Subject: Twin-carriage belt modules for our rental gantries

We rent small gantry cells to packing and test firms. Cells go out for a few weeks, come back dusty and knocked about, and are rebuilt for the next customer. We need belt-driven linear modules, in pairs, with two carriages on each module that move independently. We expect to take 150 pairs a year and want to pay no more than €1,900 a pair, without motors.

Each carriage carries 15 kg level, with its centre up to 100 mm above the carriage top. It needs at least 1,500 mm of travel when its neighbour is parked, and a speed of 1 m/s. Our motors give 2 N m up to 800 rpm; from that we need 110 N of thrust at each carriage. At rest, a carriage should come back to the same place within 0.2 mm.

A module must fit a bay 2,250 mm long, 110 mm wide and 160 mm high, motors excluded. A pair may weigh 25 kg at most. Our frames have cross bars every 500 mm, drilled for M5 screws on the module's centre line, but the bars shift from cell to cell. We also fix limit switches wherever the job needs them.

Our motor brackets have a 22 mm spigot, 2 mm long, and four M4 screws on a 45 mm circle. They suit 57 mm motors, and the couplings grip 20 mm of a 12 mm shaft. On one module of each pair the drive must come out on both sides, so that we can link the two with a cross shaft. Loads bolt to the carriage with eight M5 screws in two rows 50 mm apart, 38 and 63 mm each way from its middle; the middle 65 mm stays free.

Our fitters must be able to change a belt with hand tools without resetting the guides. The cells work indoors, in carton dust.

A general machine shop will build them. Its longest machine travel is 600 mm, and it cannot cut pulley teeth.

# The design

**Two carriages, one belt**

The moving mass comes first. A carriage with its drive is about 1.7 kg, the load is 15 kg and I allow 2 kg for a motor, so 18.7 kg moves. The 110 N of thrust accelerates that at 5.9 m/s².

The obvious drive is a closed belt for each carriage, with the motor at the rail's end. Two such belts side by side get 10 mm of width each in a 22 mm channel, and each loop is some 4 m long. With the carriage at mid-rail I get about 113 N/mm of stiffness, so 20 N of drag, my estimate, moves it 0.18 mm. That uses up the 0.2 mm.

Instead I clamp one open 20 mm belt at both ends and let each carriage climb along it with its own pulley. At 170 kN of belt stiffness and 1 m of belt each way, that gives 340 N/mm, or 0.06 mm for the same drag. The price is a motor and a cable chain that travel with each carriage.

The motor sets the pulley. For 110 N plus 20 N of drag from 2 N m, one turn may advance at most 2π × 2/130 = 97 mm. For 1 m/s at 800 rpm it must advance at least 75 mm. Thirty teeth of 3 mm pitch give 90 mm: 667 rpm and 140 N before drag.

Both carriages load the same belt. I tension it to 350 N. With both pulling 140 N the same way, the tight side stays below 350 + 280 = 630 N and the slack side above 70 N. The 3GT belt with high-flex steel cords carries 680 N and may bend backward round 25 mm; the supplier must confirm both figures.

**Getting the belt up through the carriage**

The belt lies teeth down in the rail's top channel. Two smooth idlers, 25 mm in diameter and 34 mm apart, turn it up through the plate and over the pulley, which it wraps by 205°, with 17 teeth in mesh. A 5 mm pitch belt would want idlers of 32 mm or more. Their tops would stand 80 mm above the rail's underside, and the plate ends at 75 mm.

At 630 N an idler carries up to 2 × 630 × sin 51° = 980 N, shared by two 608 bearings. The belt pulls each 8 mm axle obliquely up into cradles in the plate, close beside the idler, so the axle needs no fastening. Slots in the side blocks stop it sliding out.

The input shaft sits 111.5 mm up, so a 57 mm motor clears the plate by 8 mm. It runs in two 6001 bearings held in caps, and one 32 mm bore through the head, cut in one pass, seats both caps. A wave washer holds the shaft against the far shoulder. Each cap's mouth is also the 22 mm pilot for the motor bracket. Both sides of every head are machined alike and every shaft stands out on both, so the two modules are built from the same pieces. With single-ended shafts on one module, a cross shaft would take the place of its motors. One motor would then drive two carriages with 70 N each before drag, at least 40 N too little.

**A guide that nobody has to machine**

Profiled ball rails would need a straight machined seat 2 m long. The shop's travel is 600 mm, and the rails would take a large share of the price. I use 8 mm hardened shafts in open seats in an extrusion, with the lips rolled down on them. Track rollers, four a side, grip the shafts from outside. The pins on one side are eccentric by 0.45 mm, which takes up the 0.3 mm or so that an extrusion varies across its seats. The rollers are bought sealed, and felt wipers behind the end caps keep carton dust off their tracks.

The rail is 6063-T6, 45 × 50 mm. A solid bar of that outline would weigh 12 kg, and two of them would use nearly all of the 25 kg, so it is hollow. At 600 m a year a die pays for itself, and it gives belt channel, shaft seats, nut slots and screw cores in one go. Slots for M5 square nuts run along the underside, for the shifting cross bars, and along both flanks, for switches.

For bending I count only 70 mm² of wall near the top and as much near the bottom, 39 mm apart: 53,000 mm⁴. With both carriages crowded at the middle of a 500 mm span, 370 N bends it 0.26 mm at most. An end that overhangs its last bar by nearly 500 mm would, on the same count, bend well over 1 mm, so you must confirm a bar near each end.

**Pieces for 150 pairs**

Castings would need tooling and the same bores afterwards, so plates, heads, end blocks and clamps are milled from 6061-T6 and anodised. The side blocks are a second extrusion, and one block serves both sides of a carriage. Pulleys are sawn from bought toothed bar, since the shop cannot cut teeth. End caps are laser cut.

The base under each head is steel, 6 mm thick. The head comes off at every belt change, and its screws have only that thickness for their thread.

At each end the belt lies on a toothed steel jaw, whose heel hooks behind a clamp. Two M3 screws draw the clamp back. The belt stretches 350/170,000 × 2,316 = 4.8 mm, and 3.5 mm of take-up is left at each end. Two M4 screws then lock the clamp down on the rail.

**Assembly and belt changes**

The shafts are rolled into the rail. Rollers, idlers and plate are built up as a carriage, and both carriages run on from the rail's ends. A key from below turns each eccentric until its play is gone, and a set screw locks it. The belt is pushed along the channel under the idlers, and a loop is hooked up through each carriage. The head goes over the loop, the shaft passes sideways through it, and the caps close the bore. Clamps, end blocks and bumpers follow.

A belt change repeats only the belt, head and end steps. Gates in the end blocks let square nuts into the slots while the belt stays tensioned. There are no cables on the modules; the cable chains belong to the cell.

**Check against the brief**

- Load, 15 kg: to be tested. The worst roller carries about 134 N along its axis: 23 N of weight and 111 N from braking, if only the outer four rollers resist the tipping as 140 N of thrust and 20 N of drag stop a mass centred 130 mm above the shafts. Its supplier must confirm that load.
- Travel: met, 1,674 mm with the neighbour parked at the far end.
- Speed: met, 1 m/s at 667 rpm.
- Thrust: not shown yet with a motor on each carriage. 140 N less about 20 N of drag leaves 120 N, but that drag is a guess. It is to be tested, and above 30 N the pulley must get fewer teeth. With one motor driving two carriages through a cross shaft it is missed: each gets 70 N less its drag. Linked carriages therefore keep a motor each, on the outer ends of their shafts, and with it 140 N before drag; one drive must be set to hold the position and the other to follow its torque.
- Return within 0.2 mm: to be tested with the neighbour still. It is missed while the neighbour accelerates, because 140 N on the shared belt can shift a carriage by 140/340 = 0.4 mm. This stays open until you confirm that the cell can wait before it places anything.
- Bay: met, 2,024 × 100 × 142.5 mm.
- Mass: met, about 20.4 kg a pair, from 3.2 kg per metre of rail with its shafts and belt, 1.7 kg per carriage and 0.2 kg per end block.
- Frame, switches, brackets, couplings and load holes: met. M5 nuts slide along the underside's centre line and both flanks, each side of a head has a 22 mm pilot 2.5 mm deep and four M4 holes on 45 mm, and the plate has M5 holes at ±25 by ±38 and ±63 mm. The shaft stands out 25 mm on both sides of every head.
- Belt change: met. The rollers stay set.
- Dust: to be tested. The belt and shafts are open.
- Price: not costed; that must be done against €1,900 before release. The extrusions, rolled-in shafts, bought rollers, toothed bar and shared pieces serve it.
- Shop: met for milling and teeth, as the longest milled piece is the 140 mm plate and the toothed bar is bought. The tool that rolls the shafts in isn't in the model and has still to be designed.

I accept some weak spots. If both motors peak at 5 N m the same way, they put 698 N on a belt tensioned to 350 N; one end can go slack and jump teeth, so each drive's torque limit must be set to 2 N m, which keeps 70 N on the slack side.  The bumpers take a knock at homing speed, not the 9 J of a carriage at 1 m/s, and between carriages there are none, so limit switches and software must keep them apart. Nothing locks the drive when power is off. After a power cut a carriage can coast on and crush a hand. A safe stop from full speed is therefore missed. Before release, buffers for full speed must go on the end blocks and between the carriages, within the 174 mm of travel to spare. Their stroke and stiffness have still to be worked out, for 9 J at an end block and twice that where two carriages meet head-on at 1 m/s each, with a push that the rollers can take under a load centred 100 mm above the carriage. The model doesn't have these buffers. Before release, you must also confirm that your cells get a guard that stays locked until every carriage stands still.

design.py (build123d, millimetres) builds the pieces and their assembly, and ends with product, the parts list, where each made piece names the folder of its shop programs. Its other words: bodies: what moves as one, the first standing still; joins: how the copies of a body hold; joints: a tree, each at 0 in the pose drawn; flexible: thin and springy; stops: copies that meet at the end of a range; couples: gears, screws, belts and cables; order: each copy with the way it comes from, and how far; show: about six seconds of the product at work; stands: false if it is held, hung or bolted down; mounted: what a wall, door or bench holds; set: formed after fitting; carries: the load of its use; yearly: how many are made in a year; spec: the ratings, loads, sizes and flows of such a product; tools: tool points with their payload. Part 1 of 2:

FILE: design.py
"""A pair of fixed-belt linear modules, each with two carriages that drive themselves along one belt.

X runs across the rails, Y along them, Z up. Sizes that end in _Z are heights above the rail's underside.
"""
import math

from build123d import *


# Layout
MODULE_PITCH = 224
MODULE_SHIFT = 70  # the right module lies this much further back
CARRIAGE_AT = ((690, 1465), (385, 1050))  # left and right module, from the near end of the rail

# Threads and screw holes, by nominal size
PITCH = {3: 0.5, 4: 0.7, 5: 0.8, 6: 1}
CLEAR = {3: 3.4, 4: 4.5, 5: 5.5}
HEAD_D = {3: 5.5, 4: 7, 5: 8.5}
KEY_AF = {3: 2.5, 4: 3, 5: 4}
CBORE_D, CBORE_DEPTH = 9.5, 5.5  # for M5 cap screws
CSK_D, CSK_HEAD_D = {3: 6.9, 4: 9.2}, {3: 6.72, 4: 8.96}  # for ISO 10642
EDGE = 0.5  # chamfer on outer edges and lead-ins

# Rail
RAIL_L, RAIL_W, RAIL_H = 2000, 45, 50
NECK_W = 40.8  # across the lips that hold the guide shafts
WAIST_W, WAIST_Z = 35, (21.5, 28, 34)  # the hollow in each flank: its start, deepest line and end
LIP_BEVEL = (1.9, 1.2)
CHANNEL_W, CHANNEL_Z, CHANNEL_BEVEL = 22, 41.5, 0.8  # depth of the belt channel
SLOT_Z, SLOT_MOUTH, SLOT_LIP, SLOT_W, SLOT_DEPTH = 14, 5.4, 1.8, 8.6, 6.1  # for DIN 557 M5 square nuts
FLUTE_R, FLUTE_DEPTH, FLUTE_PITCH = 1.6, 0.12, 1.4
FLUTE_BANDS = ((1.4, 7), (17.7, 3), (35.2, 4))  # first height and count
CORE_X, CORE_Z, CORE_THREAD = 8.5, (5.5, 35.5), 15  # screw cores, tapped M5 at both ends
MAIN_VOID = [(4, 8.6), (6, 10.4), (14, 10.4), (14, 20.6), (16, 22.6), (14.9, 28), (15.4, 31), (5.5, 31), (4, 33), (4, 39.2)]  # right half
FOOT_VOID = [(13, 2.2), (20, 2.2), (20, 7.5), (13, 7.5)]
VOID_R = 1
GUIDE_D, GUIDE_X, GUIDE_Z = 8, 19, 44.5
GUIDE_L, GUIDE_TIGHT = RAIL_L - 1, 0.04
OPEN_SEAT_W = 8.1  # as extruded, before the lips are rolled down on the shafts

# Belt and pulley: 3GT, polyurethane with high-flex steel cords, which at this width carries 680 N and may bend backward round 25 mm
BELT_W, BELT_PITCH, BELT_TOP_Z = 20, 3, 48.2
BELT_BACK, BELT_LAND, TOOTH_H, TOOTH_R = 0.89, 0.38, 1.14, 0.9  # back and land from the pitch line
BELT_LAND_Z = BELT_TOP_Z - BELT_BACK - BELT_LAND
BELT_TENSION, BELT_STIFFNESS = 350, 170000  # N, and N for a strain of 1; so tensioned, a free metre of it sounds 42 Hz
PULLEY_TEETH, PULLEY_FACE, HUB_D = 30, 22, 14
PULLEY_BORE = HUB_D + 0.02  # H7
GROOVE_W, GROOVE_H, PULLEY_TIP_R = 2, 1.3, 0.2  # for a belt's tooth, in pulley and jaw
FLANGE_D, FLANGE_BORE, FLANGE_T = 30.5, HUB_D + 0.3, 1  # small enough to pass the head's bore and the slack belt
PULLEY_L = PULLEY_FACE + 2 * FLANGE_T
LEAD = PULLEY_TEETH * BELT_PITCH
PITCH_R = LEAD / (2 * math.pi)

# End block and belt clamp; y counts from the rail's end
END_W, END_T, END_H, END_R, END_SCREW_L = 46, 12, 68, 1, 20
EAR_L, EAR_Z, NOTCH_W = 17, 55.3, 15
EAR_X, LOCK_Y, LOCK_SCREW_L = 15.5, 7, 16  # their tips lock the clamp down on the rail
NUT_GATE_W, NUT_GATE_H, NUT_GATE_DEPTH = 8, 10, 8.5  # lets a square nut, 8 x 8 x 4, into a side slot
FOOT_GATE_W, FOOT_GATE_H = SLOT_W, 8.5  # and into the underside's slot
TAIL_POCKET_W, TAIL_POCKET_Z, TAIL_POCKET_DEPTH = 30, CHANNEL_Z - 0.2, 10.5
POCKET_R = 3.2
BUMPER_Z, BUMPER_D, BUMPER_L, BUMPER_R = 63, 9, 6, 1.5
STEM_D, STEM_L, STEM_HOLE_D, STEM_HOLE_DEPTH = 5.4, 5.5, 5, 6.5
BARB_D, BARB_L, BARB_AT = 5.8, 2, 2.5
DRAFT = math.tan(math.radians(1))
CLAMP_TEETH, CLAMP_W, BELT_END = 8, 21.6, -3.5
FENCE_H = 0.8  # a fence on each side of the clamp's foot centres the belt in the channel
CLAMP_BACK, CLAMP_FRONT = BELT_END - 1, BELT_END + CLAMP_TEETH * BELT_PITCH
JAW_T = BELT_LAND_Z - CHANNEL_Z  # the jaw lies on the channel's floor
HEEL_T, HEEL_TOP_Z = 2.5, 51.5  # hooks the jaw behind the clamp
SQUEEZE = 0.15  # of the belt, once the wings lie on the rail; unlocked, they slide along under the ears
CLAMP_Z, CLAMP_T = BELT_TOP_Z - SQUEEZE, EAR_Z - BELT_TOP_Z
TAKE_UP = 3.5  # what is left between lug and end block of the 8 mm that each clamp travels
WING_W, WING_L, WING_R = 38, 11, 3.2  # they end behind the ears
NOSE_TOP_Z = 50.8  # the clamp's nose passes under a carriage that crushes its bumpers
LUG_W, LUG_T, LUG_TOP_Z = 14.4, 8, 62
TENSION_X, TENSION_Z, TENSION_SCREW_L = 3.6, 58.5, 20  # in holes tapped through the end block

# Carriage
PLATE_L, PLATE_W, PLATE_T, PLATE_Z = 140, 100, 12, 63
PLATE_TOP_Z = PLATE_Z + PLATE_T
TONGUE_W, TONGUE_H = 44, 1  # the side blocks lie against it
RELIEF_W, RELIEF_L, RELIEF_DEPTH = 23.2, 62, 10.7  # the pocket that the idlers turn in
WINDOW_L = 24  # for the belt, through plate and base
BLOCK_SCREW_X, BLOCK_SCREW_Y, BLOCK_SCREW_L = 42, (-60, -30, 0, 30, 60), 16
LOAD_X, LOAD_Y = 25, (-63, -38, 38, 63)  # M5 holes for the load
CAP_T, CAP_GAP_W, CAP_GAP_Z, CAP_PLAY, CAP_R = 3, 47.6, 51.5, 0.4, 1
CAP_SCREW_X, CAP_SCREW_Z, CAP_SCREW_L, CAP_THREAD = 36, 57, 10, 8.5
BLOCK_L, BLOCK_H = PLATE_L - 2 * CAP_T, 27
BLOCK_FLANGE, BLOCK_WALL, BLOCK_ROOT_R = 12.4, 4, 0.5
RIB_Z, RIB_PITCH, RIBS, RIB_D = 42.7, 1.8, 7, 1
WIPER_T, WIPER_ROOM, WIPER_X, WIPER_Z, WIPER_GRIP = 3, 2.5, (21, 31), (37, 62), 0.2
WIPER_NOOK = WIPER_X[1] + 0.2
ROLLER_Y = (-47, -22, 22, 47)
ROLLER_BORE, ROLLER_D, ROLLER_W, ROLLER_RING_D = 6, 24, 11, 10.5  # SG20 track roller
ROLLER_REACH, ARCH_R, CONTACT_ANGLE = 14, 4.4, 35  # axis to guide shaft; its gothic groove
ROLLER_X = GUIDE_X + ROLLER_REACH
PIN_D, PIN_PLAY, PIN_THROW = 8, 0.02, 0.45  # at any setting the rollers clear each other and the wall
PIN_L = PLATE_Z - GUIDE_Z - ROLLER_W / 2
PIN_HEAD_D, PIN_HEAD_T, PIN_SEAT_D, PIN_SEAT_DEPTH = 9.6, 2, 10, 2.05  # shut in under the plate
JOURNAL_D, JOURNAL_L, PIN_THREAD = ROLLER_BORE - PIN_PLAY, ROLLER_W + 3.4, 5  # it ends in M6 for the roller's nut
PIN_SOCKET_AF, PIN_SOCKET_DEPTH, PIN_PILOT_D, PIN_PILOT_DEPTH = 2.5, 3, 2.6, 4
MARK_W, MARK_DEPTH = 1, 0.4  # a notch in an eccentric's tip points along its throw
PIN_GROOVE_D, PIN_GROOVE_W = 7.4, 4
SET_SCREW_Z, SET_SCREW_L = 54.5, 12
NUT_AF, NUT_H = 10, 3  # ISO 4035 M6
IDLER_D, IDLER_W, IDLER_Y, IDLER_BORE, IDLER_EDGE = 25, 21, 17, 19.5, 0.3
IDLER_Z = BELT_TOP_Z + IDLER_D / 2
IDLER_BEARING = (8, 22, 7, 12.5)  # 608: bore, outside, width, over the inner ring
IDLER_SEAT_D = IDLER_BEARING[1] - 0.01  # M7, as the outer ring turns under the load
AXLE_D, AXLE_L, AXLE_PLAY = 8, 52, 0.01  # g6 shafting; the belt draws it up into a cradle on each side of the idler
CRADLE_L = AXLE_L + 1
AXLE_SLOT_W, AXLE_SLOT_X, AXLE_SLOT_R = 8.4, 27, 2.2  # slots in the side blocks keep it there
AXLE_SLOT_DEPTH = PLATE_Z - IDLER_Z + AXLE_D / 2 + 0.1
SHIM_D, SHIM_T = 14, 1  # DIN 988

# Drive head; y counts from the input shaft
BASE_T = 6
HEAD_W, HEAD_H, HEAD_FRONT, HEAD_REAR = 50, 54, -30, 25
HEAD_L, HEAD_MID = HEAD_REAR - HEAD_FRONT, (HEAD_REAR + HEAD_FRONT) / 2
HEAD_Z = PLATE_TOP_Z + BASE_T
SHAFT_Z = 111.5
CAVITY_W, CAVITY_L, CAVITY_R = 25, 37.5, 5.2
LEDGE, FLUME_R, RIDGE_Y = 10.5, 5.25, -26.5  # the screw pocket: two round flumes and a ridge between them
FRONT_SCREWS, FRONT_SCREW_L = [(x, -25.3) for x in (-7, 7)], 16
REAR_SCREWS, REAR_SCREW_L, REAR_SEAT_D, REAR_SEAT = [(x, 20.3) for x in (-12.3, 12.3)], 55, 7.5, 4.2  # M4, under the cover
BASE_X = 18.5
BASE_SCREWS, BASE_SCREW_L, BASE_THREAD = [(s * BASE_X, y) for s in (-1, 1) for y in (-22, 12)], 12, 7.5  # M4
DOWELS, DOWEL_D, DOWEL_L, DOWEL_SEAT = [(s * BASE_X, -5) for s in (-1, 1)], 4, 16, 6  # m6 in H7
DOWEL_SUNK, DOWEL_VENT_D = 5.5, 2.5  # pressed down to a floor in the plate
HEAD_BORE, RECESS_D = 32, 36.1  # H7 for the bearing caps, and room for their flanges
BEARING_CAP_D, BEARING_CAP_T, BEARING_CAP_EDGE = 35.9, 2.8, 0.3  # the flange, flush with the head
SPIGOT_D, SPIGOT_END = HEAD_BORE - 0.02, 12  # g6
PILOT_D, PILOT_DEPTH = 22, 2.5  # H7: it centres the motor bracket, and its back is the bearing's shoulder
HEAD_BEARING = (12, 28, 8, 17.1)  # 6001
HEAD_SEAT_D, SHAFT_SEAT_D = HEAD_BEARING[1] + 0.01, HEAD_BEARING[0] + 0.01  # H7 and k5
WAVE_D, WAVE_BORE, WAVE_T, WAVE_H = 27.6, 23, 0.3, 1.4  # 3.4 high when free; it holds the shaft against the far shoulder with 40 N
KEEPER_PCD, KEEPER_D, KEEPER_H, KEEPER_L, KEEPER_SEAT_D, KEEPER_THREAD = 38, 7, 1.3, 6, 7.2, 8.2
KEEPER_SUNK, KEEPER_CLEAR = 1.35, 0.1  # their heads clear the head's seats, and so clamp the cap
MOTOR_PCD, MOTOR_THREAD = 45, 8  # four M4 for the buyer's motor bracket
COVER_EDGE, COVER_CROWN, COVER_FLANGE, COVER_RELIEF_R = 3, 7.5, 2, 9.5
LIP_W, LIP_T, LIP_H = 24, 3, 10  # closes the top of the screw pocket
COVER_INSET, COVER_SCREW_L, COVER_THREAD = 4, 10, 9.5
COVER_SCREWS = [(s * (HEAD_W / 2 - COVER_INSET), y) for s in (-1, 1) for y in (HEAD_FRONT + COVER_INSET, HEAD_REAR - COVER_INSET)]
INPUT_D, INPUT_L, INPUT_CHAMFER = 12, 25, 1  # h7
FIXED_END = HEAD_W / 2 - PILOT_DEPTH  # the outer faces of the two bearings
SPRUNG_END = FIXED_END - WAVE_H
COLLAR_D, COLLAR_T = 17, FIXED_END - HEAD_BEARING[2] - PULLEY_L / 2
SPACER_BORE, SPACER_T = 12.1, SPRUNG_END - HEAD_BEARING[2] - PULLEY_L / 2
HUB_END, HUB_EDGE = PULLEY_L / 2 - 0.1, 0.3  # short of the spacer, which so clamps the pulley and its flanges
KEY_W, KEY_L, KEYWAY_SHAFT, KEYWAY_HUB = 5, 16, 3, 2.3  # DIN 6885 A
KEYWAY_W = KEY_W - 0.02  # P9

UP = (Align.CENTER, Align.CENTER, Align.MIN)
DOWN = (Align.CENTER, Align.CENTER, Align.MAX)
ON_BASE = (Align.CENTER, Align.MIN)


def across(y):
    """The plane at y with the module's x and z as its axes; it faces -Y."""
    return Plane.XZ.offset(-y)


def facing(point, normal):
    return Plane(point, z_dir=normal)


def circle_of(pcd, count, start=0):
    return [(pcd / 2 * math.cos(a), pcd / 2 * math.sin(a)) for a in (math.radians(start + 360 * k / count) for k in range(count))]


def core_d(size):
    return size - PITCH[size]


def core_depth(size, thread):
    return thread + 2 * PITCH[size]


def hole(d, depth):
    Cylinder(d / 2, depth, align=DOWN, mode=Mode.SUBTRACT)


def tapped(size, thread):
    """A blind tapped hole, drilled two pitches deeper than its thread."""
    hole(size, thread)
    hole(core_d(size), core_depth(size, thread))


def lead_in(d, size=EDGE):
    Cone(d / 2, d / 2 + size, size, align=DOWN, mode=Mode.SUBTRACT)


def countersunk(size, depth):
    hole(CLEAR[size], depth)
    lead_in(CLEAR[size], (CSK_D[size] - CLEAR[size]) / 2)


def sunk(size):
    """How far a countersunk head lies under the face."""
    return (CSK_D[size] - CSK_HEAD_D[size]) / 2


# ---------------------------------------------------------------- rail and ends

def rail_section(rolled=True):
    side, neck, wall = RAIL_W / 2, NECK_W / 2, CHANNEL_W / 2
    with BuildSketch() as section:
        with BuildLine():
            Polyline((side, WAIST_Z[0]), (side, 0), (0, 0), (0, CHANNEL_Z), (wall, CHANNEL_Z), (wall, RAIL_H - CHANNEL_BEVEL),
                     (wall + CHANNEL_BEVEL, RAIL_H), (neck - LIP_BEVEL[0], RAIL_H), (neck, RAIL_H - LIP_BEVEL[1]), (neck, WAIST_Z[2]))
            ThreePointArc((neck, WAIST_Z[2]), (WAIST_W / 2, WAIST_Z[1]), (side, WAIST_Z[0]))
        make_face()
        with Locations((GUIDE_X, GUIDE_Z)):
            if rolled:
                Circle((GUIDE_D - GUIDE_TIGHT) / 2, mode=Mode.SUBTRACT)
            else:
                Circle(OPEN_SEAT_W / 2, mode=Mode.SUBTRACT)
                Rectangle(GUIDE_D, OPEN_SEAT_W, align=(Align.MIN, Align.CENTER), mode=Mode.SUBTRACT)
        for first, count in FLUTE_BANDS:
            flank = side if first < WAIST_Z[0] else neck
            with Locations([(flank + FLUTE_R - FLUTE_DEPTH, first + k * FLUTE_PITCH) for k in range(count)]):
                Circle(FLUTE_R, mode=Mode.SUBTRACT)
        with Locations([(CORE_X, z) for z in CORE_Z]):
            Circle(core_d(5) / 2, mode=Mode.SUBTRACT)
        for mouth in (Location((side, SLOT_Z), 90), Location((0, 0), 0)):
            with Locations(mouth):
                Rectangle(SLOT_MOUTH, SLOT_LIP, align=ON_BASE, mode=Mode.SUBTRACT)
                with Locations((0, SLOT_LIP)):
                    RectangleRounded(SLOT_W, SLOT_DEPTH - SLOT_LIP, EDGE, align=ON_BASE, mode=Mode.SUBTRACT)
        mirror(about=Plane.YZ)
    with BuildSketch() as voids:
        Polygon(*MAIN_VOID, *[(-x, z) for x, z in MAIN_VOID[::-1]], align=None)
        Polygon(*FOOT_VOID, align=None)
        Polygon(*[(-x, z) for x, z in FOOT_VOID[::-1]], align=None)
        fillet(voids.vertices(), VOID_R)
    return section.sketch - voids.sketch


def make_rail(rolled=True):
    section = rail_section(rolled)
    with BuildPart() as rail:
        extrude(across(0) * section, amount=RAIL_L, dir=(0, 1, 0))
        for y, out in ((0, -1), (RAIL_L, 1)):
            with Locations([facing((x, y, z), (0, out, 0)) for x in (-CORE_X, CORE_X) for z in CORE_Z]):
                hole(5, CORE_THREAD)
    return rail.part


def make_guide_shaft():
    with BuildPart() as shaft:
        Cylinder(GUIDE_D / 2, GUIDE_L, align=UP)
        chamfer(shaft.edges().filter_by(GeomType.CIRCLE), EDGE)
    return shaft.part


def make_end_block():
    with BuildPart() as block:
        with BuildSketch(across(-END_T)):
            RectangleRounded(END_W, END_H, END_R, align=ON_BASE)
        extrude(amount=-(END_T + EAR_L))
        with BuildSketch(across(0)):  # leaves two ears over the rail
            Rectangle(END_W, EAR_Z, align=ON_BASE)
            Rectangle(NOTCH_W, END_H, align=ON_BASE)
        extrude(amount=-EAR_L, mode=Mode.SUBTRACT)
        with BuildSketch(across(0)):
            with Locations((0, TAIL_POCKET_Z)):
                RectangleRounded(TAIL_POCKET_W, EAR_Z - TAIL_POCKET_Z, POCKET_R, align=ON_BASE)
        extrude(amount=TAIL_POCKET_DEPTH, mode=Mode.SUBTRACT)
        with BuildSketch(across(0)):
            with Locations((-END_W / 2, SLOT_Z), (END_W / 2, SLOT_Z)):
                RectangleRounded(2 * NUT_GATE_W, NUT_GATE_H, POCKET_R)
            RectangleRounded(FOOT_GATE_W, 2 * FOOT_GATE_H, POCKET_R)
        extrude(amount=NUT_GATE_DEPTH, mode=Mode.SUBTRACT)
        with Locations([facing((x, -END_T, z), (0, -1, 0)) for x in (-CORE_X, CORE_X) for z in CORE_Z]):
            hole(CLEAR[5], END_T)
            hole(CBORE_D, CBORE_DEPTH)
        with Locations([facing((x, 0, TENSION_Z), (0, 1, 0)) for x in (-TENSION_X, TENSION_X)]):
            hole(3, END_T)
        with Locations([facing((x, EAR_L, BUMPER_Z), (0, 1, 0)) for x in (-EAR_X, EAR_X)]):
            hole(STEM_HOLE_D, STEM_HOLE_DEPTH)
            lead_in(STEM_HOLE_D)
        with Locations([(x, LOCK_Y, END_H) for x in (-EAR_X, EAR_X)]):
            hole(4, END_H - EAR_Z)
    return block.part


def make_bumper():
    with BuildPart() as bumper:
        Cone(BUMPER_D / 2, BUMPER_D / 2 - BUMPER_L * DRAFT, BUMPER_L, align=UP)
        fillet(bumper.edges().sort_by(Axis.Z)[-1], BUMPER_R)
        Cone(STEM_D / 2 - STEM_L * DRAFT, STEM_D / 2, STEM_L, align=DOWN)
        chamfer(bumper.edges().sort_by(Axis.Z)[0], EDGE)
        with Locations((0, 0, -BARB_AT)):
            Cone(STEM_HOLE_D / 2, BARB_D / 2, BARB_L, align=DOWN)
    return bumper.part


def tooth_places(count):
    return [BELT_END + (k + 0.5) * BELT_PITCH for k in range(count)]


def make_belt_jaw():
    """The belt's teeth pull on its grooves, and its heel hands the pull on to the back of the clamp."""
    with BuildPart() as jaw:
        with BuildSketch(Plane.YZ):
            with Locations((CLAMP_BACK, 0)):
                Rectangle(CLAMP_FRONT - CLAMP_BACK, JAW_T, align=(Align.MIN, Align.MIN))
                Rectangle(HEEL_T, HEEL_TOP_Z - CHANNEL_Z, align=(Align.MAX, Align.MIN))
            with Locations([(y, JAW_T) for y in tooth_places(CLAMP_TEETH)]):
                SlotOverall(2 * GROOVE_H, GROOVE_W, rotation=90, mode=Mode.SUBTRACT)
        extrude(amount=CLAMP_W / 2, both=True)
    return jaw.part


def make_belt_clamp():
    """The foot presses the belt on its jaw until the wings lie on the rail's lips; the tension screws pull on the lug."""
    with BuildPart() as clamp:
        with BuildSketch() as plan:
            with Locations((0, CLAMP_BACK)):
                Rectangle(CLAMP_W, CLAMP_FRONT - CLAMP_BACK, align=ON_BASE)
            with Locations((0, TAKE_UP)):
                Rectangle(WING_W, WING_L, align=ON_BASE)
            fillet(plan.vertices().filter_by(lambda v: abs(v.X) < WING_W / 2 - 1 and CLAMP_BACK + 1 < v.Y < CLAMP_FRONT - 1), WING_R)
        extrude(amount=CLAMP_T)
        with BuildSketch(across(CLAMP_BACK)):  # steps for the rail's lips
            Rectangle(WING_W, RAIL_H - CLAMP_Z, align=ON_BASE)
            Rectangle(CLAMP_W, RAIL_H - CLAMP_Z, align=ON_BASE, mode=Mode.SUBTRACT)
        extrude(amount=CLAMP_BACK - CLAMP_FRONT, mode=Mode.SUBTRACT)
        with BuildSketch(across(CLAMP_BACK)):  # fences
            with Locations((0, -FENCE_H)):
                Rectangle(CLAMP_W, FENCE_H, align=ON_BASE)
                Rectangle(BELT_W, FENCE_H, align=ON_BASE, mode=Mode.SUBTRACT)
        extrude(amount=CLAMP_BACK - CLAMP_FRONT)
        with BuildSketch(Plane.XY.offset(NOSE_TOP_Z - CLAMP_Z)):
            with Locations((0, TAKE_UP + WING_L)):
                Rectangle(WING_W, WING_L, align=ON_BASE)
        extrude(amount=CLAMP_T, mode=Mode.SUBTRACT)
        with BuildSketch(Plane.XY.offset(CLAMP_T)):
            with Locations((0, TAKE_UP)):
                Rectangle(LUG_W, LUG_T, align=ON_BASE)
        extrude(amount=LUG_TOP_Z - CLAMP_Z - CLAMP_T)
        with Locations([facing((x, TAKE_UP + LUG_T, TENSION_Z - CLAMP_Z), (0, 1, 0)) for x in (-TENSION_X, TENSION_X)]):
            hole(CLEAR[3], LUG_T)
    return clamp.part


# One belt runs from clamp to clamp and over both pulleys, and none of it lies between a carriage's idlers. The lengths
# in the heads travel with the carriages, so it is drawn as an unbroken straight run and a loop in each head
STRAIGHT_RUN = RAIL_L - 2 * BELT_END


def make_belt():
    half = math.sqrt(TOOTH_H * (2 * TOOTH_R - TOOTH_H))
    back, far = BELT_BACK + BELT_LAND, RAIL_L - BELT_END
    teeth = [Edge.make_three_point_arc((y - half, 0), (y, -TOOTH_H), (y + half, 0)) for y in tooth_places(round(STRAIGHT_RUN / BELT_PITCH))]
    lands = [Edge.make_line(a @ 1, b @ 0) for a, b in zip(teeth, teeth[1:])]
    rest = Wire.make_polygon([teeth[-1] @ 1, (far, 0), (far, back), (BELT_END, back), (BELT_END, 0), teeth[0] @ 0], close=False)
    section = Face(Wire(teeth + lands + list(rest.edges())))
    with BuildPart() as belt:
        extrude(Plane.YZ.offset(-BELT_W / 2) * section, amount=BELT_W, dir=(1, 0, 0))
    return belt.part


IDLER_PITCH_R = IDLER_D / 2 + BELT_BACK
IDLER_AT = Vector(IDLER_Y, IDLER_Z - SHAFT_Z)
SPAN = math.sqrt(IDLER_AT.length ** 2 - (PITCH_R + IDLER_PITCH_R) ** 2)
LEAVES_AT = math.atan2(IDLER_AT.Y, IDLER_AT.X) + math.atan2(SPAN, PITCH_R + IDLER_PITCH_R)
HALF_WRAP = PITCH_R * (math.pi / 2 - LEAVES_AT)
IDLER_WRAP = IDLER_PITCH_R * (math.pi / 2 - LEAVES_AT)
LOOP_EXTRA = 2 * (HALF_WRAP + SPAN + IDLER_WRAP - IDLER_Y)
BELT_TEETH = round((STRAIGHT_RUN + 2 * LOOP_EXTRA) / (1 + BELT_TENSION / BELT_STIFFNESS) / BELT_PITCH)  # as it is cut from the roll


def on_loop(s, h):
    """The point s along the pitch line from the top of the pulley, and h toward the belt's back."""
    along = abs(s)
    if along <= HALF_WRAP:
        a = math.pi / 2 - along / PITCH_R
        p = Vector(math.cos(a), math.sin(a)) * (PITCH_R + h)
    elif along <= HALF_WRAP + SPAN:
        out = Vector(math.cos(LEAVES_AT), math.sin(LEAVES_AT))
        p = out * (PITCH_R + h) + Vector(out.Y, -out.X) * (along - HALF_WRAP)
    else:
        a = LEAVES_AT + math.pi + (along - HALF_WRAP - SPAN) / IDLER_PITCH_R
        p = IDLER_AT + Vector(math.cos(a), math.sin(a)) * (IDLER_PITCH_R - h)
    return (p.X if s >= 0 else -p.X, p.Y)


def make_belt_loop():
    a, b, c = HALF_WRAP, HALF_WRAP + SPAN, HALF_WRAP + SPAN + IDLER_WRAP
    teeth = int((c - BELT_PITCH) / BELT_PITCH)
    with BuildPart() as loop:
        with BuildSketch(Plane.YZ):
            with BuildLine():
                for h in (BELT_BACK, -BELT_LAND):
                    ThreePointArc(on_loop(-a, h), on_loop(0, h), on_loop(a, h))
                    for s in (-1, 1):
                        Line(on_loop(s * a, h), on_loop(s * b, h))
                        ThreePointArc(on_loop(s * b, h), on_loop(s * (b + c) / 2, h), on_loop(s * c, h))
                for s in (-1, 1):
                    Line(on_loop(s * c, BELT_BACK), on_loop(s * c, -BELT_LAND))
            make_face()
            with Locations([on_loop(k * BELT_PITCH, TOOTH_R - TOOTH_H - BELT_LAND) for k in range(-teeth, teeth + 1)]):
                Circle(TOOTH_R)
            with Locations((0, BELT_TOP_Z + 0.04 - SHAFT_Z)):  # where it merges with the straight run
                Rectangle(RELIEF_L, IDLER_D, align=(Align.CENTER, Align.MAX), mode=Mode.SUBTRACT)
        extrude(amount=BELT_W / 2, both=True)
    return loop.part


# ---------------------------------------------------------------- carriage

BLOCK_SCREWS = [(x, y) for x in (-BLOCK_SCREW_X, BLOCK_SCREW_X) for y in BLOCK_SCREW_Y]
LOAD_HOLES = [(x, y) for x in (-LOAD_X, LOAD_X) for y in LOAD_Y]


def make_carriage_plate():
    with BuildPart() as plate:
        Box(PLATE_W, PLATE_L, PLATE_T, align=UP)
        chamfer(plate.edges().group_by(Axis.Z)[-1] + plate.edges().group_by(Axis.Z)[0].filter_by(Axis.Y), EDGE)
        Box(TONGUE_W, PLATE_L, TONGUE_H, align=DOWN)
        with BuildSketch(Plane.XY.offset(RELIEF_DEPTH)):
            RectangleRounded(RELIEF_W, RELIEF_L, POCKET_R)
        extrude(amount=-(RELIEF_DEPTH + TONGUE_H), mode=Mode.SUBTRACT)
        with BuildSketch():
            RectangleRounded(RELIEF_W, WINDOW_L, POCKET_R)
        extrude(amount=PLATE_T, mode=Mode.SUBTRACT)
        for y in (-IDLER_Y, IDLER_Y):  # cradles for the idlers' axles
            with BuildSketch(Plane.XY.offset(IDLER_Z - PLATE_Z)):
                with Locations((0, y)):
                    SlotCenterToCenter(CRADLE_L, AXLE_D)
                    Rectangle(PLATE_W, AXLE_D, align=ON_BASE, mode=Mode.INTERSECT)
            revolve(axis=Axis((0, y, IDLER_Z - PLATE_Z), (1, 0, 0)), revolution_arc=180, mode=Mode.SUBTRACT)
        with Locations(Plane.XY.offset(PLATE_T)):
            with Locations(BLOCK_SCREWS):
                hole(CLEAR[5], PLATE_T)
                hole(CBORE_D, CBORE_DEPTH)
            with Locations(LOAD_HOLES):
                hole(5, PLATE_T)
                lead_in(5)
            with Locations(BASE_SCREWS):
                tapped(4, BASE_THREAD)
            with Locations(DOWELS):
                hole(DOWEL_D, DOWEL_SUNK)
                hole(DOWEL_VENT_D, PLATE_T + TONGUE_H)
                lead_in(DOWEL_D)
    return plate.part


def side_block_section():
    inner, outer = TONGUE_W / 2, PLATE_W / 2
    with BuildSketch() as section:
        Polygon((inner, 0), (inner, -BLOCK_FLANGE), (outer - BLOCK_WALL, -BLOCK_FLANGE), (outer - BLOCK_WALL, -BLOCK_H),
                (outer, -BLOCK_H), (outer, 0), align=None)
        fillet(section.vertices(), BLOCK_ROOT_R)
        with Locations([(outer, RIB_Z + k * RIB_PITCH - PLATE_Z) for k in range(RIBS)]):
            Circle(RIB_D / 2, mode=Mode.SUBTRACT)
    return section.sketch


def make_side_block():
    section = side_block_section()
    with BuildPart() as block:
        extrude(across(-BLOCK_L / 2) * section, amount=BLOCK_L, dir=(0, 1, 0))
        with BuildSketch():  # room for a wiper at each end
            with Locations((0, -BLOCK_L / 2), (0, BLOCK_L / 2)):
                Rectangle(2 * WIPER_NOOK, 2 * WIPER_ROOM)
        extrude(amount=-BLOCK_FLANGE, mode=Mode.SUBTRACT)
        with Locations([(BLOCK_SCREW_X, y) for y in BLOCK_SCREW_Y]):
            hole(5, BLOCK_FLANGE)
        with Locations([(ROLLER_X, y) for y in ROLLER_Y]):
            hole(PIN_D, BLOCK_FLANGE)
            hole(PIN_SEAT_D, PIN_SEAT_DEPTH)
            with Locations((0, 0, -PIN_SEAT_DEPTH)):
                lead_in(PIN_D, 0.3)
        with Locations([facing((PLATE_W / 2, y, SET_SCREW_Z - PLATE_Z), (1, 0, 0)) for y in ROLLER_Y]):
            hole(4, PLATE_W / 2 - ROLLER_X)
            lead_in(4)
        with BuildSketch():
            with Locations((0, -IDLER_Y), (0, IDLER_Y)):
                RectangleRounded(2 * AXLE_SLOT_X, AXLE_SLOT_W, AXLE_SLOT_R)
        extrude(amount=-AXLE_SLOT_DEPTH, mode=Mode.SUBTRACT)
        with Locations([facing((CAP_SCREW_X, s * BLOCK_L / 2, CAP_SCREW_Z - PLATE_Z), (0, s, 0)) for s in (-1, 1)]):
            tapped(3, CAP_THREAD)
    return block.part


def end_cap_outline():
    """Corners as (x, y, radius), anticlockwise; y = 0 is the plate's underside."""
    gap, notch = CAP_GAP_W / 2, TONGUE_W / 2 + CAP_PLAY
    right = [(gap, CAP_GAP_Z - PLATE_Z, CAP_R), (gap, -BLOCK_H, CAP_R), (PLATE_W / 2, -BLOCK_H, CAP_R), (PLATE_W / 2, -CAP_PLAY, EDGE),
             (notch, -CAP_PLAY, EDGE), (notch, -TONGUE_H - CAP_PLAY, 0.3)]
    return right + [(-x, y, r) for x, y, r in right[::-1]]


def make_end_cap():
    corners = end_cap_outline()
    with BuildPart() as cap:
        with BuildSketch() as flat:
            Polygon(*[c[:2] for c in corners], align=None)
            for x, y, r in corners:
                fillet(flat.vertices().sort_by_distance((x, y, 0))[0], r)
        extrude(amount=CAP_T)
        with Locations([(x, CAP_SCREW_Z - PLATE_Z, CAP_T) for x in (-CAP_SCREW_X, CAP_SCREW_X)]):
            countersunk(3, CAP_T)
    return cap.part


def make_wiper():
    """Oiled felt; its origin is the middle of the guide shaft."""
    with BuildPart() as wiper:
        with BuildSketch():
            with Locations((WIPER_X[0] - GUIDE_X, WIPER_Z[0] - GUIDE_Z)):
                RectangleRounded(WIPER_X[1] - WIPER_X[0], WIPER_Z[1] - WIPER_Z[0], EDGE, align=(Align.MIN, Align.MIN))
            Circle(GUIDE_D / 2 - WIPER_GRIP, mode=Mode.SUBTRACT)
        extrude(amount=WIPER_T)
    return wiper.part


def roller_pin(throw):
    """The shank stands on z = 0; the roller's journal hangs below it, off centre by the throw. A key in its tip holds or turns the pin."""
    tip = Plane((0, throw, -JOURNAL_L), x_dir=(1, 0, 0), z_dir=(0, 0, -1))
    with BuildPart() as pin:
        Cylinder((PIN_D - PIN_PLAY) / 2, PIN_L, align=UP)
        with Locations((0, 0, PIN_L)):
            Cylinder(PIN_HEAD_D / 2, PIN_HEAD_T, align=DOWN)
        with BuildSketch(Plane.XY.offset(SET_SCREW_Z - (PLATE_Z - PIN_L))):  # groove for the set screw's tip
            Circle(PIN_D)
            Circle(PIN_GROOVE_D / 2, mode=Mode.SUBTRACT)
        extrude(amount=PIN_GROOVE_W / 2, both=True, mode=Mode.SUBTRACT)
        with Locations((0, throw)):
            Cylinder(JOURNAL_D / 2, JOURNAL_L, align=DOWN)
        chamfer(pin.edges().sort_by(Axis.Z)[0], EDGE)
        with Locations(tip):
            hole(PIN_PILOT_D, PIN_PILOT_DEPTH)
        with BuildSketch(tip):
            RegularPolygon(PIN_SOCKET_AF / 2, 6, major_radius=False)
        extrude(amount=-PIN_SOCKET_DEPTH, mode=Mode.SUBTRACT)
        if throw:
            with Locations((0, throw, -JOURNAL_L)):
                Box(MARK_W, JOURNAL_D, MARK_DEPTH, align=(Align.CENTER, Align.MIN, Align.MIN), mode=Mode.SUBTRACT)
    return pin.part


def make_plain_pin():
    return roller_pin(0)


def make_eccentric_pin():
    return roller_pin(PIN_THROW)


def make_idler():
    with BuildPart() as idler:
        Cylinder(IDLER_D / 2, IDLER_W)
        chamfer(idler.edges().filter_by(GeomType.CIRCLE), IDLER_EDGE)
        Cylinder(IDLER_BORE / 2, IDLER_W, mode=Mode.SUBTRACT)
        with Locations([facing((0, 0, s * IDLER_W / 2), (0, 0, s)) for s in (-1, 1)]):
            hole(IDLER_SEAT_D, IDLER_BEARING[2])
            lead_in(IDLER_SEAT_D, IDLER_EDGE)
    return idler.part


def ring(bore, outside, width):
    with BuildPart() as part:
        with BuildSketch():
            Circle(outside / 2)
            Circle(bore / 2, mode=Mode.SUBTRACT)
        extrude(amount=width)
    return part.part


def make_idler_axle():
    with BuildPart() as axle:
        Cylinder((AXLE_D - AXLE_PLAY) / 2, AXLE_L, align=UP)
        chamfer(axle.edges().filter_by(GeomType.CIRCLE), EDGE)
    return axle.part


# ---------------------------------------------------------------- drive head

KEEPERS = circle_of(KEEPER_PCD, 3)
MOTOR_HOLES = circle_of(MOTOR_PCD, 4, 45)


def make_head_base():
    """Steel, as the head's four screws have only its thickness for their thread."""
    with BuildPart() as base:
        with Locations((0, HEAD_MID)):
            Box(HEAD_W, HEAD_L, BASE_T, align=UP)
        chamfer(base.edges().group_by(Axis.Z)[-1], EDGE)
        with BuildSketch():
            RectangleRounded(CAVITY_W, WINDOW_L, CAVITY_R)
        extrude(amount=BASE_T, mode=Mode.SUBTRACT)
        with Locations(Plane.XY.offset(BASE_T)):
            with Locations(FRONT_SCREWS):
                hole(5, BASE_T)
            with Locations(REAR_SCREWS):
                hole(4, BASE_T)
            with Locations(BASE_SCREWS):
                countersunk(4, BASE_T)
            with Locations(DOWELS):
                hole(DOWEL_D, BASE_T)
                lead_in(DOWEL_D)
    return base.part


def make_head():
    axis = SHAFT_Z - HEAD_Z
    with BuildPart() as head:
        with Locations((0, HEAD_MID)):
            Box(HEAD_W, HEAD_L, HEAD_H, align=UP)
        chamfer(head.edges().filter_by(Axis.Z), EDGE)
        with BuildSketch():
            RectangleRounded(CAVITY_W, CAVITY_L, CAVITY_R)
        extrude(amount=HEAD_H, mode=Mode.SUBTRACT)
        with BuildSketch(Plane.XY.offset(LEDGE)):  # screw pocket
            with Locations([(x, y - FLUME_R) for x, y in FRONT_SCREWS]):
                SlotCenterToCenter(2 * FLUME_R, 2 * FLUME_R, rotation=90)
            with Locations((0, HEAD_FRONT)):
                Rectangle(2 * FRONT_SCREWS[1][0], RIDGE_Y - HEAD_FRONT, align=ON_BASE)
        extrude(amount=HEAD_H, mode=Mode.SUBTRACT)
        with Locations([(x, y, LEDGE) for x, y in FRONT_SCREWS]):
            hole(CLEAR[5], LEDGE)
        with Locations([(x, y, HEAD_H) for x, y in COVER_SCREWS]):
            tapped(5, COVER_THREAD)
        with Locations([(x, y, HEAD_H) for x, y in REAR_SCREWS]):
            hole(CLEAR[4], HEAD_H)
            hole(REAR_SEAT_D, REAR_SEAT)
        with Locations([facing((x, y, 0), (0, 0, -1)) for x, y in DOWELS]):
            hole(DOWEL_D, DOWEL_SEAT)
            hole(DOWEL_D - 0.2, DOWEL_SEAT + 1)
            lead_in(DOWEL_D)
        for s in (-1, 1):  # both sides take a bearing cap and a motor bracket
            face, out = s * HEAD_W / 2, (s, 0, 0)
            with Locations(facing((face, 0, axis), out)):
                hole(HEAD_BORE, HEAD_W / 2)
                hole(RECESS_D, BEARING_CAP_T)
                with Locations((0, 0, -BEARING_CAP_T)):
                    lead_in(HEAD_BORE)
            with Locations([facing((face, y, axis + z), out) for y, z in MOTOR_HOLES]):
                tapped(4, MOTOR_THREAD)
                lead_in(4)
            with Locations([facing((face, y, axis + z), out) for y, z in KEEPERS]):
                hole(KEEPER_SEAT_D, KEEPER_SUNK + KEEPER_CLEAR)
                tapped(3, KEEPER_THREAD)
    return head.part


def make_bearing_cap():
    """Its outer face lies on z = 0. The keeper screws sit on its rim, and their shanks clock it."""
    with BuildPart() as cap:
        Cylinder(BEARING_CAP_D / 2, BEARING_CAP_T, align=DOWN)
        chamfer(cap.edges().sort_by(Axis.Z)[-1], BEARING_CAP_EDGE)
        Cylinder(SPIGOT_D / 2, SPIGOT_END, align=DOWN)
        chamfer(cap.edges().sort_by(Axis.Z)[0], EDGE)
        hole(PILOT_D, PILOT_DEPTH)
        lead_in(PILOT_D)
        with Locations(facing((0, 0, -SPIGOT_END), (0, 0, -1))):
            hole(HEAD_SEAT_D, SPIGOT_END - PILOT_DEPTH)
            lead_in(HEAD_SEAT_D)
        with Locations(KEEPERS):
            hole(KEEPER_SEAT_D, KEEPER_SUNK)
            hole(CLEAR[3], BEARING_CAP_T)
    return cap.part


def make_head_cover():
    with BuildPart() as cover:
        with BuildSketch(Plane.YZ):
            with BuildLine():
                Polyline((HEAD_FRONT, COVER_EDGE), (HEAD_FRONT, 0), (HEAD_REAR, 0), (HEAD_REAR, COVER_EDGE))
                ThreePointArc((HEAD_REAR, COVER_EDGE), (HEAD_MID, COVER_CROWN), (HEAD_FRONT, COVER_EDGE))
            make_face()
        extrude(amount=HEAD_W / 2, both=True)
        chamfer(cover.edges().filter_by(Axis.Z), EDGE)
        with Locations((0, HEAD_FRONT + LIP_T / 2)):
            Box(LIP_W, LIP_T, LIP_H, align=DOWN)
        with Locations([(x, y, COVER_CROWN) for x, y in COVER_SCREWS]):
            hole(2 * COVER_RELIEF_R, COVER_CROWN - COVER_FLANGE)
            hole(CLEAR[5], COVER_CROWN)
    return cover.part


def make_input_shaft():
    """The pulley's middle is z = 0 and the collar lies toward +z; the shaft stands out both ways."""
    with BuildPart() as shaft:
        with Locations((0, 0, FIXED_END)):
            Cylinder(SHAFT_SEAT_D / 2, FIXED_END + SPRUNG_END, align=DOWN)
        for way in (1, -1):
            Cylinder(INPUT_D / 2, HEAD_W / 2 + INPUT_L, align=UP if way > 0 else DOWN)
            chamfer(shaft.edges().filter_by(GeomType.CIRCLE).sort_by(Axis.Z)[-1 if way > 0 else 0], INPUT_CHAMFER)
        with Locations((0, 0, PULLEY_L / 2)):
            Cylinder(HUB_D / 2, PULLEY_L / 2 + HUB_END, align=DOWN)
            Cylinder(COLLAR_D / 2, COLLAR_T, align=UP)
        chamfer(shaft.edges().filter_by(GeomType.CIRCLE).filter_by(lambda e: abs(e.radius - HUB_D / 2) < 0.01).sort_by(Axis.Z)[0], HUB_EDGE)
        with BuildSketch(Plane.YZ.offset(HUB_D / 2 - KEYWAY_SHAFT)):
            SlotOverall(KEY_L, KEYWAY_W, rotation=90)
        extrude(amount=KEYWAY_SHAFT, mode=Mode.SUBTRACT)
    return shaft.part


def pulley_section():
    outside = PITCH_R - BELT_LAND
    with BuildSketch() as section:
        Circle(outside)
        with PolarLocations(outside, PULLEY_TEETH):
            SlotOverall(2 * GROOVE_H, GROOVE_W, mode=Mode.SUBTRACT)
        tips = section.vertices().filter_by(lambda v: abs(math.hypot(v.X, v.Y) - outside) < 0.01)
        fillet(tips, PULLEY_TIP_R)
    return section.sketch


def make_pulley():
    section = pulley_section()
    with BuildPart() as pulley:
        extrude(section, amount=PULLEY_FACE / 2, both=True)
        with BuildSketch():
            Circle(PULLEY_BORE / 2)
            Rectangle(HUB_D / 2 + KEYWAY_HUB, KEY_W, align=(Align.MIN, Align.CENTER))
        extrude(amount=PULLEY_FACE / 2, both=True, mode=Mode.SUBTRACT)
        with Locations([facing((0, 0, s * PULLEY_FACE / 2), (0, 0, s)) for s in (-1, 1)]):
            lead_in(PULLEY_BORE)
    return pulley.part


def make_pulley_flange():
    return ring(FLANGE_BORE, FLANGE_D, FLANGE_T)


def make_pulley_spacer():
    return ring(SPACER_BORE, COLLAR_D, SPACER_T)


# ---------------------------------------------------------------- bought parts

def make_key():
    with BuildPart() as key:
        with BuildSketch():
            SlotOverall(KEY_L, KEY_W)
        extrude(amount=KEY_W)
        chamfer(key.edges().group_by(Axis.Z)[0] + key.edges().group_by(Axis.Z)[-1], 0.3)
    return key.part


def inner_ring(sizes):
    bore, _, width, land = sizes
    return ring(bore, land, width)


def outer_ring(sizes):
    """With the balls and both seals."""
    _, outside, width, land = sizes
    with BuildPart() as part:
        Cylinder(outside / 2, width, align=UP)
        chamfer(part.edges().filter_by(GeomType.CIRCLE), 0.3)
        Cylinder(land / 2 + 0.25, width, align=UP, mode=Mode.SUBTRACT)
        with Locations(facing((0, 0, width), (0, 0, 1)), facing((0, 0, 0), (0, 0, -1))):
            hole(0.86 * outside, 0.3)
    return part.part


def make_roller():
    off = ARCH_R - GUIDE_D / 2
    centre = (ROLLER_REACH + off * math.cos(math.radians(CONTACT_ANGLE)), off * math.sin(math.radians(CONTACT_ANGLE)))
    with BuildSketch() as groove:
        with Locations(centre):
            Circle(ARCH_R)
        with Locations((centre[0], -centre[1])):
            Circle(ARCH_R, mode=Mode.INTERSECT)
    with BuildPart() as roller:
        with BuildSketch(Plane.XZ):
            with Locations((ROLLER_RING_D / 2 + 0.25, 0)):
                Rectangle((ROLLER_D - ROLLER_RING_D) / 2 - 0.25, ROLLER_W, align=(Align.MIN, Align.CENTER))
            add(groove.sketch, mode=Mode.SUBTRACT)
        revolve(axis=Axis.Z)
        with Locations([facing((0, 0, s * ROLLER_W / 2), (0, 0, s)) for s in (-1, 1)]):  # the seals lie back
            hole(0.7 * ROLLER_D, 0.3)
    return roller.part


def make_roller_ring():
    return ring(ROLLER_BORE, ROLLER_RING_D, ROLLER_W)


def socket(top, across_flats, depth):
    with BuildSketch(Plane.XY.offset(top)) as hexagon:
        RegularPolygon(across_flats / 2, 6, major_radius=False)
    extrude(hexagon.sketch, amount=-depth, mode=Mode.SUBTRACT)


def cap_screw(size, length):
    with BuildPart() as screw:
        Cylinder(HEAD_D[size] / 2, size, align=UP)
        chamfer(screw.edges().sort_by(Axis.Z)[-1], size * 0.08)
        Cylinder(size / 2, length, align=DOWN)
        chamfer(screw.edges().sort_by(Axis.Z)[0], size * 0.12)
        socket(size, KEY_AF[size], size * 0.55)
    return screw.part


def sunk_screw(size, length):
    with BuildPart() as screw:
        Cone(size / 2, CSK_HEAD_D[size] / 2, (CSK_HEAD_D[size] - size) / 2, align=DOWN)
        Cylinder(size / 2, length, align=DOWN)
        chamfer(screw.edges().sort_by(Axis.Z)[0], size / 10)
        socket(0, KEY_AF[size] - 0.5, size * 0.44)
    return screw.part


def make_keeper_screw():
    with BuildPart() as screw:
        Cylinder(KEEPER_D / 2, KEEPER_H, align=UP)
        chamfer(screw.edges().sort_by(Axis.Z)[-1], 0.3)
        Cylinder(1.5, KEEPER_L, align=DOWN)
        socket(KEEPER_H, 2, 1.2)
    return screw.part


def make_set_screw():
    with BuildPart() as screw:
        Cylinder(2, SET_SCREW_L, align=DOWN)
        chamfer(screw.edges().sort_by(Axis.Z)[0], 0.48)
        socket(0, 2, 3)
    return screw.part


def make_roller_nut():
    with BuildPart() as nut:
        with BuildSketch():
            RegularPolygon(NUT_AF / 2, 6, major_radius=False)
            Circle(ROLLER_BORE / 2, mode=Mode.SUBTRACT)
        extrude(amount=NUT_H)
        with BuildSketch(Plane.XZ):
            Polygon((0, 0), (NUT_AF / 2, 0), (NUT_AF / 2 + 0.6 * NUT_H, NUT_H / 2), (NUT_AF / 2, NUT_H), (0, NUT_H), align=None)
        revolve(axis=Axis.Z, mode=Mode.INTERSECT)
    return nut.part


def make_idler_shim():
    return ring(AXLE_D, SHIM_D, SHIM_T)


def wave(radius):
    turns = [math.radians(10 * i) for i in range(36)]
    rise = (WAVE_H - WAVE_T) / 2
    return Edge.make_spline([(radius * math.cos(a), radius * math.sin(a), rise + rise * math.cos(3 * a)) for a in turns], periodic=True)


def make_wave_washer():
    with BuildPart() as washer:
        extrude(Face.make_surface_from_curves(wave(WAVE_BORE / 2), wave(WAVE_D / 2)), amount=WAVE_T, dir=(0, 0, 1))
    return washer.part


def dowel(d, length):
    with BuildPart() as pin:
        Cylinder(d / 2, length, align=UP)
        chamfer(pin.edges().filter_by(GeomType.CIRCLE), d / 10)
    return pin.part


# ---------------------------------------------------------------- places

SIDES = (-1, 1)
MODULES = [Pos(0, 0, 0), Pos(MODULE_PITCH, MODULE_SHIFT, 0)]
ENDS = [m * e for m in MODULES for e in (Pos(0, 0, 0), Pos(0, RAIL_L, 0) * Rot(0, 0, 180))]
# the right module's carriages are turned end for end
CARRIAGES = [m * Pos(0, y, 0) * Rot(0, 0, turn) for m, places, turn in zip(MODULES, CARRIAGE_AT, (0, 180)) for y in places]
HALVES = [Rot(0, 0, 180), Rot(0, 0, 0)]  # a carriage's -x side, with the eccentric pins, and its +x side
TO_X, TO_Y, FLIP = Rot(0, 90, 0), Rot(-90, 0, 0), Rot(180, 0, 0)  # turn a piece's z to +x, +y and -z
SHAFT = Pos(0, 0, SHAFT_Z) * Rot(0, -90, 0)
ROLLERS = [h * Pos(ROLLER_X, y + throw, GUIDE_Z) for h, throw in zip(HALVES, (PIN_THROW, 0)) for y in ROLLER_Y]
IDLERS = [Pos(0, y, IDLER_Z) * TO_X for y in (-IDLER_Y, IDLER_Y)]
BOTH_WAYS = [Rot(0, 0, 0), FLIP]


def each(frames, *places):
    return [frame * place for frame in frames for place in places]

if __name__ == "__main__":
    rail, guide_shaft, end_block, bumper = make_rail(), make_guide_shaft(), make_end_block(), make_bumper()
    belt, belt_loop, belt_jaw, belt_clamp = make_belt(), make_belt_loop(), make_belt_jaw(), make_belt_clamp()
    plate, side_block, end_cap, wiper = make_carriage_plate(), make_side_block(), make_end_cap(), make_wiper()
    plain_pin, eccentric_pin, roller, roller_ring = make_plain_pin(), make_eccentric_pin(), make_roller(), make_roller_ring()
    idler, shim, axle = make_idler(), make_idler_shim(), make_idler_axle()
    head_base, head, head_cover, head_dowel = make_head_base(), make_head(), make_head_cover(), dowel(DOWEL_D, DOWEL_L)
    input_shaft, spacer, pulley, key = make_input_shaft(), make_pulley_spacer(), make_pulley(), make_key()
    flange, bearing_cap, wave_washer = make_pulley_flange(), make_bearing_cap(), make_wave_washer()
    head_inner, head_outer = inner_ring(HEAD_BEARING), outer_ring(HEAD_BEARING)
    idler_inner, idler_outer = inner_ring(IDLER_BEARING), outer_ring(IDLER_BEARING)
    end_screw, lock_screw, tension_screw = cap_screw(5, END_SCREW_L), cap_screw(4, LOCK_SCREW_L), cap_screw(3, TENSION_SCREW_L)
    block_screw, front_screw, cover_screw = (cap_screw(5, n) for n in (BLOCK_SCREW_L, FRONT_SCREW_L, COVER_SCREW_L))
    rear_screw, base_screw, end_cap_screw = cap_screw(4, REAR_SCREW_L), sunk_screw(4, BASE_SCREW_L), sunk_screw(3, CAP_SCREW_L)
    keeper_screw, set_screw, roller_nut = make_keeper_screw(), make_set_screw(), make_roller_nut()

    pins = [Pos(ROLLER_X, y, PLATE_Z - PIN_L) for y in ROLLER_Y]
    faces = each(each(CARRIAGES, *HALVES), Pos(0, -BLOCK_L / 2, 0) * Rot(90, 0, 0))
    head_seats = each(each(CARRIAGES, SHAFT), *[way * Pos(0, 0, end - HEAD_BEARING[2]) for way, end in zip(BOTH_WAYS, (FIXED_END, SPRUNG_END))])
    idler_ways = each(each(CARRIAGES, *IDLERS), *BOTH_WAYS)
    idler_seats = each(idler_ways, Pos(0, 0, IDLER_W / 2 - IDLER_BEARING[2]))
    felt = Pos(GUIDE_X, GUIDE_Z, -WIPER_T)
    assembly = Compound(children=[
        *[p * rail for p in MODULES],  # Rail
        *[p * guide_shaft for p in each(MODULES, *[Pos(s * GUIDE_X, (RAIL_L - GUIDE_L) / 2, GUIDE_Z) * TO_Y for s in SIDES])],  # Guide shaft
        *[p * belt for p in each(MODULES, Pos(0, 0, BELT_LAND_Z))],  # Belt
        *[p * end_block for p in ENDS],  # End block
        *[p * end_screw for p in each(ENDS, *[Pos(s * CORE_X, CBORE_DEPTH - END_T, z) * TO_Y * FLIP for s in SIDES for z in CORE_Z])],  # End screw
        *[p * bumper for p in each(ENDS, *[Pos(s * EAR_X, EAR_L, BUMPER_Z) * TO_Y for s in SIDES])],  # Bumper
        *[p * belt_jaw for p in each(ENDS, Pos(0, 0, CHANNEL_Z))],  # Belt jaw
        *[p * belt_clamp for p in each(ENDS, Pos(0, 0, CLAMP_Z))],  # Belt clamp
        *[p * tension_screw for p in each(ENDS, *[Pos(s * TENSION_X, TAKE_UP + LUG_T, TENSION_Z) * TO_Y for s in SIDES])],  # Tension screw
        *[p * lock_screw for p in each(ENDS, *[Pos(s * EAR_X, LOCK_Y, CLAMP_Z + CLAMP_T + LOCK_SCREW_L) for s in SIDES])],  # Lock screw
        *[p * plate for p in each(CARRIAGES, Pos(0, 0, PLATE_Z))],  # Carriage plate
        *[p * side_block for p in each(CARRIAGES, *[h * Pos(0, 0, PLATE_Z) for h in HALVES])],  # Side block
        *[p * block_screw for p in each(CARRIAGES, *[Pos(x, y, PLATE_TOP_Z - CBORE_DEPTH) for x, y in BLOCK_SCREWS])],  # Block screw
        *[p * end_cap for p in each(faces, Pos(0, PLATE_Z, 0))],  # End cap
        *[p * end_cap_screw for p in each(faces, *[Pos(s * CAP_SCREW_X, CAP_SCREW_Z, CAP_T - sunk(3)) for s in SIDES])],  # End cap screw
        *[p * wiper for p in each(faces, felt, Pos(0, 0, -WIPER_T) * Rot(0, 180, 0) * felt)],  # Wiper
        *[p * eccentric_pin for p in each(each(CARRIAGES, HALVES[0]), *pins)],  # Eccentric pin
        *[p * plain_pin for p in each(each(CARRIAGES, HALVES[1]), *pins)],  # Plain pin
        *[p * roller for p in each(CARRIAGES, *ROLLERS)],  # Roller
        *[p * roller_ring for p in each(each(CARRIAGES, *ROLLERS), Pos(0, 0, -ROLLER_W / 2))],  # Roller inner ring
        *[p * roller_nut for p in each(each(CARRIAGES, *ROLLERS), FLIP * Pos(0, 0, ROLLER_W / 2))],  # Roller nut
        *[p * set_screw for p in each(each(CARRIAGES, *HALVES), *[Pos(ROLLER_X + PIN_GROOVE_D / 2 + SET_SCREW_L, y, SET_SCREW_Z) * TO_X for y in ROLLER_Y])],  # Set screw
        *[p * axle for p in each(each(CARRIAGES, *IDLERS), Pos(0, 0, -AXLE_L / 2))],  # Idler axle
        *[p * idler for p in each(CARRIAGES, *IDLERS)],  # Idler
        *[p * idler_inner for p in idler_seats],  # Idler bearing inner ring
        *[p * idler_outer for p in idler_seats],  # Idler bearing outer ring
        *[p * shim for p in each(idler_ways, Pos(0, 0, IDLER_W / 2))],  # Idler shim
        *[p * head_dowel for p in each(CARRIAGES, *[Pos(x, y, PLATE_TOP_Z - DOWEL_SUNK) for x, y in DOWELS])],  # Head dowel
        *[p * head_base for p in each(CARRIAGES, Pos(0, 0, PLATE_TOP_Z))],  # Head base
        *[p * base_screw for p in each(CARRIAGES, *[Pos(x, y, HEAD_Z - sunk(4)) for x, y in BASE_SCREWS])],  # Base screw
        *[p * head for p in each(CARRIAGES, Pos(0, 0, HEAD_Z))],  # Head
        *[p * front_screw for p in each(CARRIAGES, *[Pos(x, y, HEAD_Z + LEDGE) for x, y in FRONT_SCREWS])],  # Front screw
        *[p * rear_screw for p in each(CARRIAGES, *[Pos(x, y, HEAD_Z + HEAD_H - REAR_SEAT) for x, y in REAR_SCREWS])],  # Rear screw
        *[p * input_shaft for p in each(CARRIAGES, SHAFT)],  # Input shaft
        *[p * key for p in each(CARRIAGES, SHAFT * Pos(HUB_D / 2 - KEYWAY_SHAFT, 0, 0) * TO_X)],  # Key
        *[p * pulley for p in each(CARRIAGES, SHAFT)],  # Pulley
        *[p * flange for p in each(each(CARRIAGES, SHAFT), *[way * Pos(0, 0, PULLEY_FACE / 2) for way in BOTH_WAYS])],  # Pulley flange
        *[p * spacer for p in each(CARRIAGES, SHAFT * Pos(0, 0, -PULLEY_L / 2 - SPACER_T))],  # Pulley spacer
        *[p * head_inner for p in head_seats],  # Head bearing inner ring
        *[p * head_outer for p in head_seats],  # Head bearing outer ring
        *[p * wave_washer for p in each(CARRIAGES, SHAFT * Pos(0, 0, -FIXED_END))],  # Wave washer
        *[p * bearing_cap for p in each(CARRIAGES, *[Pos(s * HEAD_W / 2, 0, SHAFT_Z) * Rot(0, s * 90, 90) for s in SIDES])],  # Bearing cap
        *[p * keeper_screw for p in each(CARRIAGES, *[Pos(s * (HEAD_W / 2 - KEEPER_SUNK), y, SHAFT_Z + z) * Rot(0, s * 90, 0) for s in SIDES for y, z in KEEPERS])],  # Keeper screw
        *[p * belt_loop for p in each(CARRIAGES, Pos(0, 0, SHAFT_Z))],  # Belt loop
        *[p * head_cover for p in each(CARRIAGES, Pos(0, 0, HEAD_Z + HEAD_H))],  # Head cover
        *[p * cover_screw for p in each(CARRIAGES, *[Pos(x, y, HEAD_Z + HEAD_H + COVER_FLANGE) for x, y in COVER_SCREWS])],  # Cover screw
    ])


# ---------------------------------------------------------------- product

CARRIAGE_NAMES = ("left near", "left far", "right near", "right far")
FIRST_STOP = EAR_L + BUMPER_L + PLATE_L / 2
LAST_STOP = RAIL_L - FIRST_STOP
STROKE = LAST_STOP - FIRST_STOP - PLATE_L
PAYLOAD_KG, INPUT_TORQUE, THRUST = 15, 2000, 110  # the buyer's motor gives N mm at the input shaft, and these give N along the rail
ON_CARRIAGE = {"Carriage plate": 1, "Side block": 2, "Block screw": 10, "End cap": 2, "End cap screw": 4, "Wiper": 4, "Eccentric pin": 4,
               "Plain pin": 4, "Roller inner ring": 8, "Roller nut": 8, "Set screw": 8, "Idler axle": 2, "Idler bearing inner ring": 4,
               "Idler shim": 4, "Head dowel": 2, "Head base": 1, "Base screw": 4, "Head": 1, "Front screw": 2, "Rear screw": 2,
               "Head bearing outer ring": 2, "Wave washer": 1, "Bearing cap": 2, "Keeper screw": 6, "Belt loop": 1, "Head cover": 1, "Cover screw": 4}


def copies(name, k, count=None):
    """The k-th set of so many copies; without a count, those of carriage k."""
    count = count or ON_CARRIAGE[name]
    return [f"{name}-{k * count + i + 1}" for i in range(count)]


def one(name, k):
    return f"{name}-{k + 1}"


def point(place):
    return [round(v, 3) for v in place.position]


def put(names, frame, way, travel):
    """A step of assembly; the way is given in that frame."""
    turned = (frame * Pos(*way)).position - frame.position
    return {"put": names, "from": [round(v) for v in turned], "travel": travel}


bodies, joints, couples, stops, joins, order = {"frame": []}, [], [], [], [], []
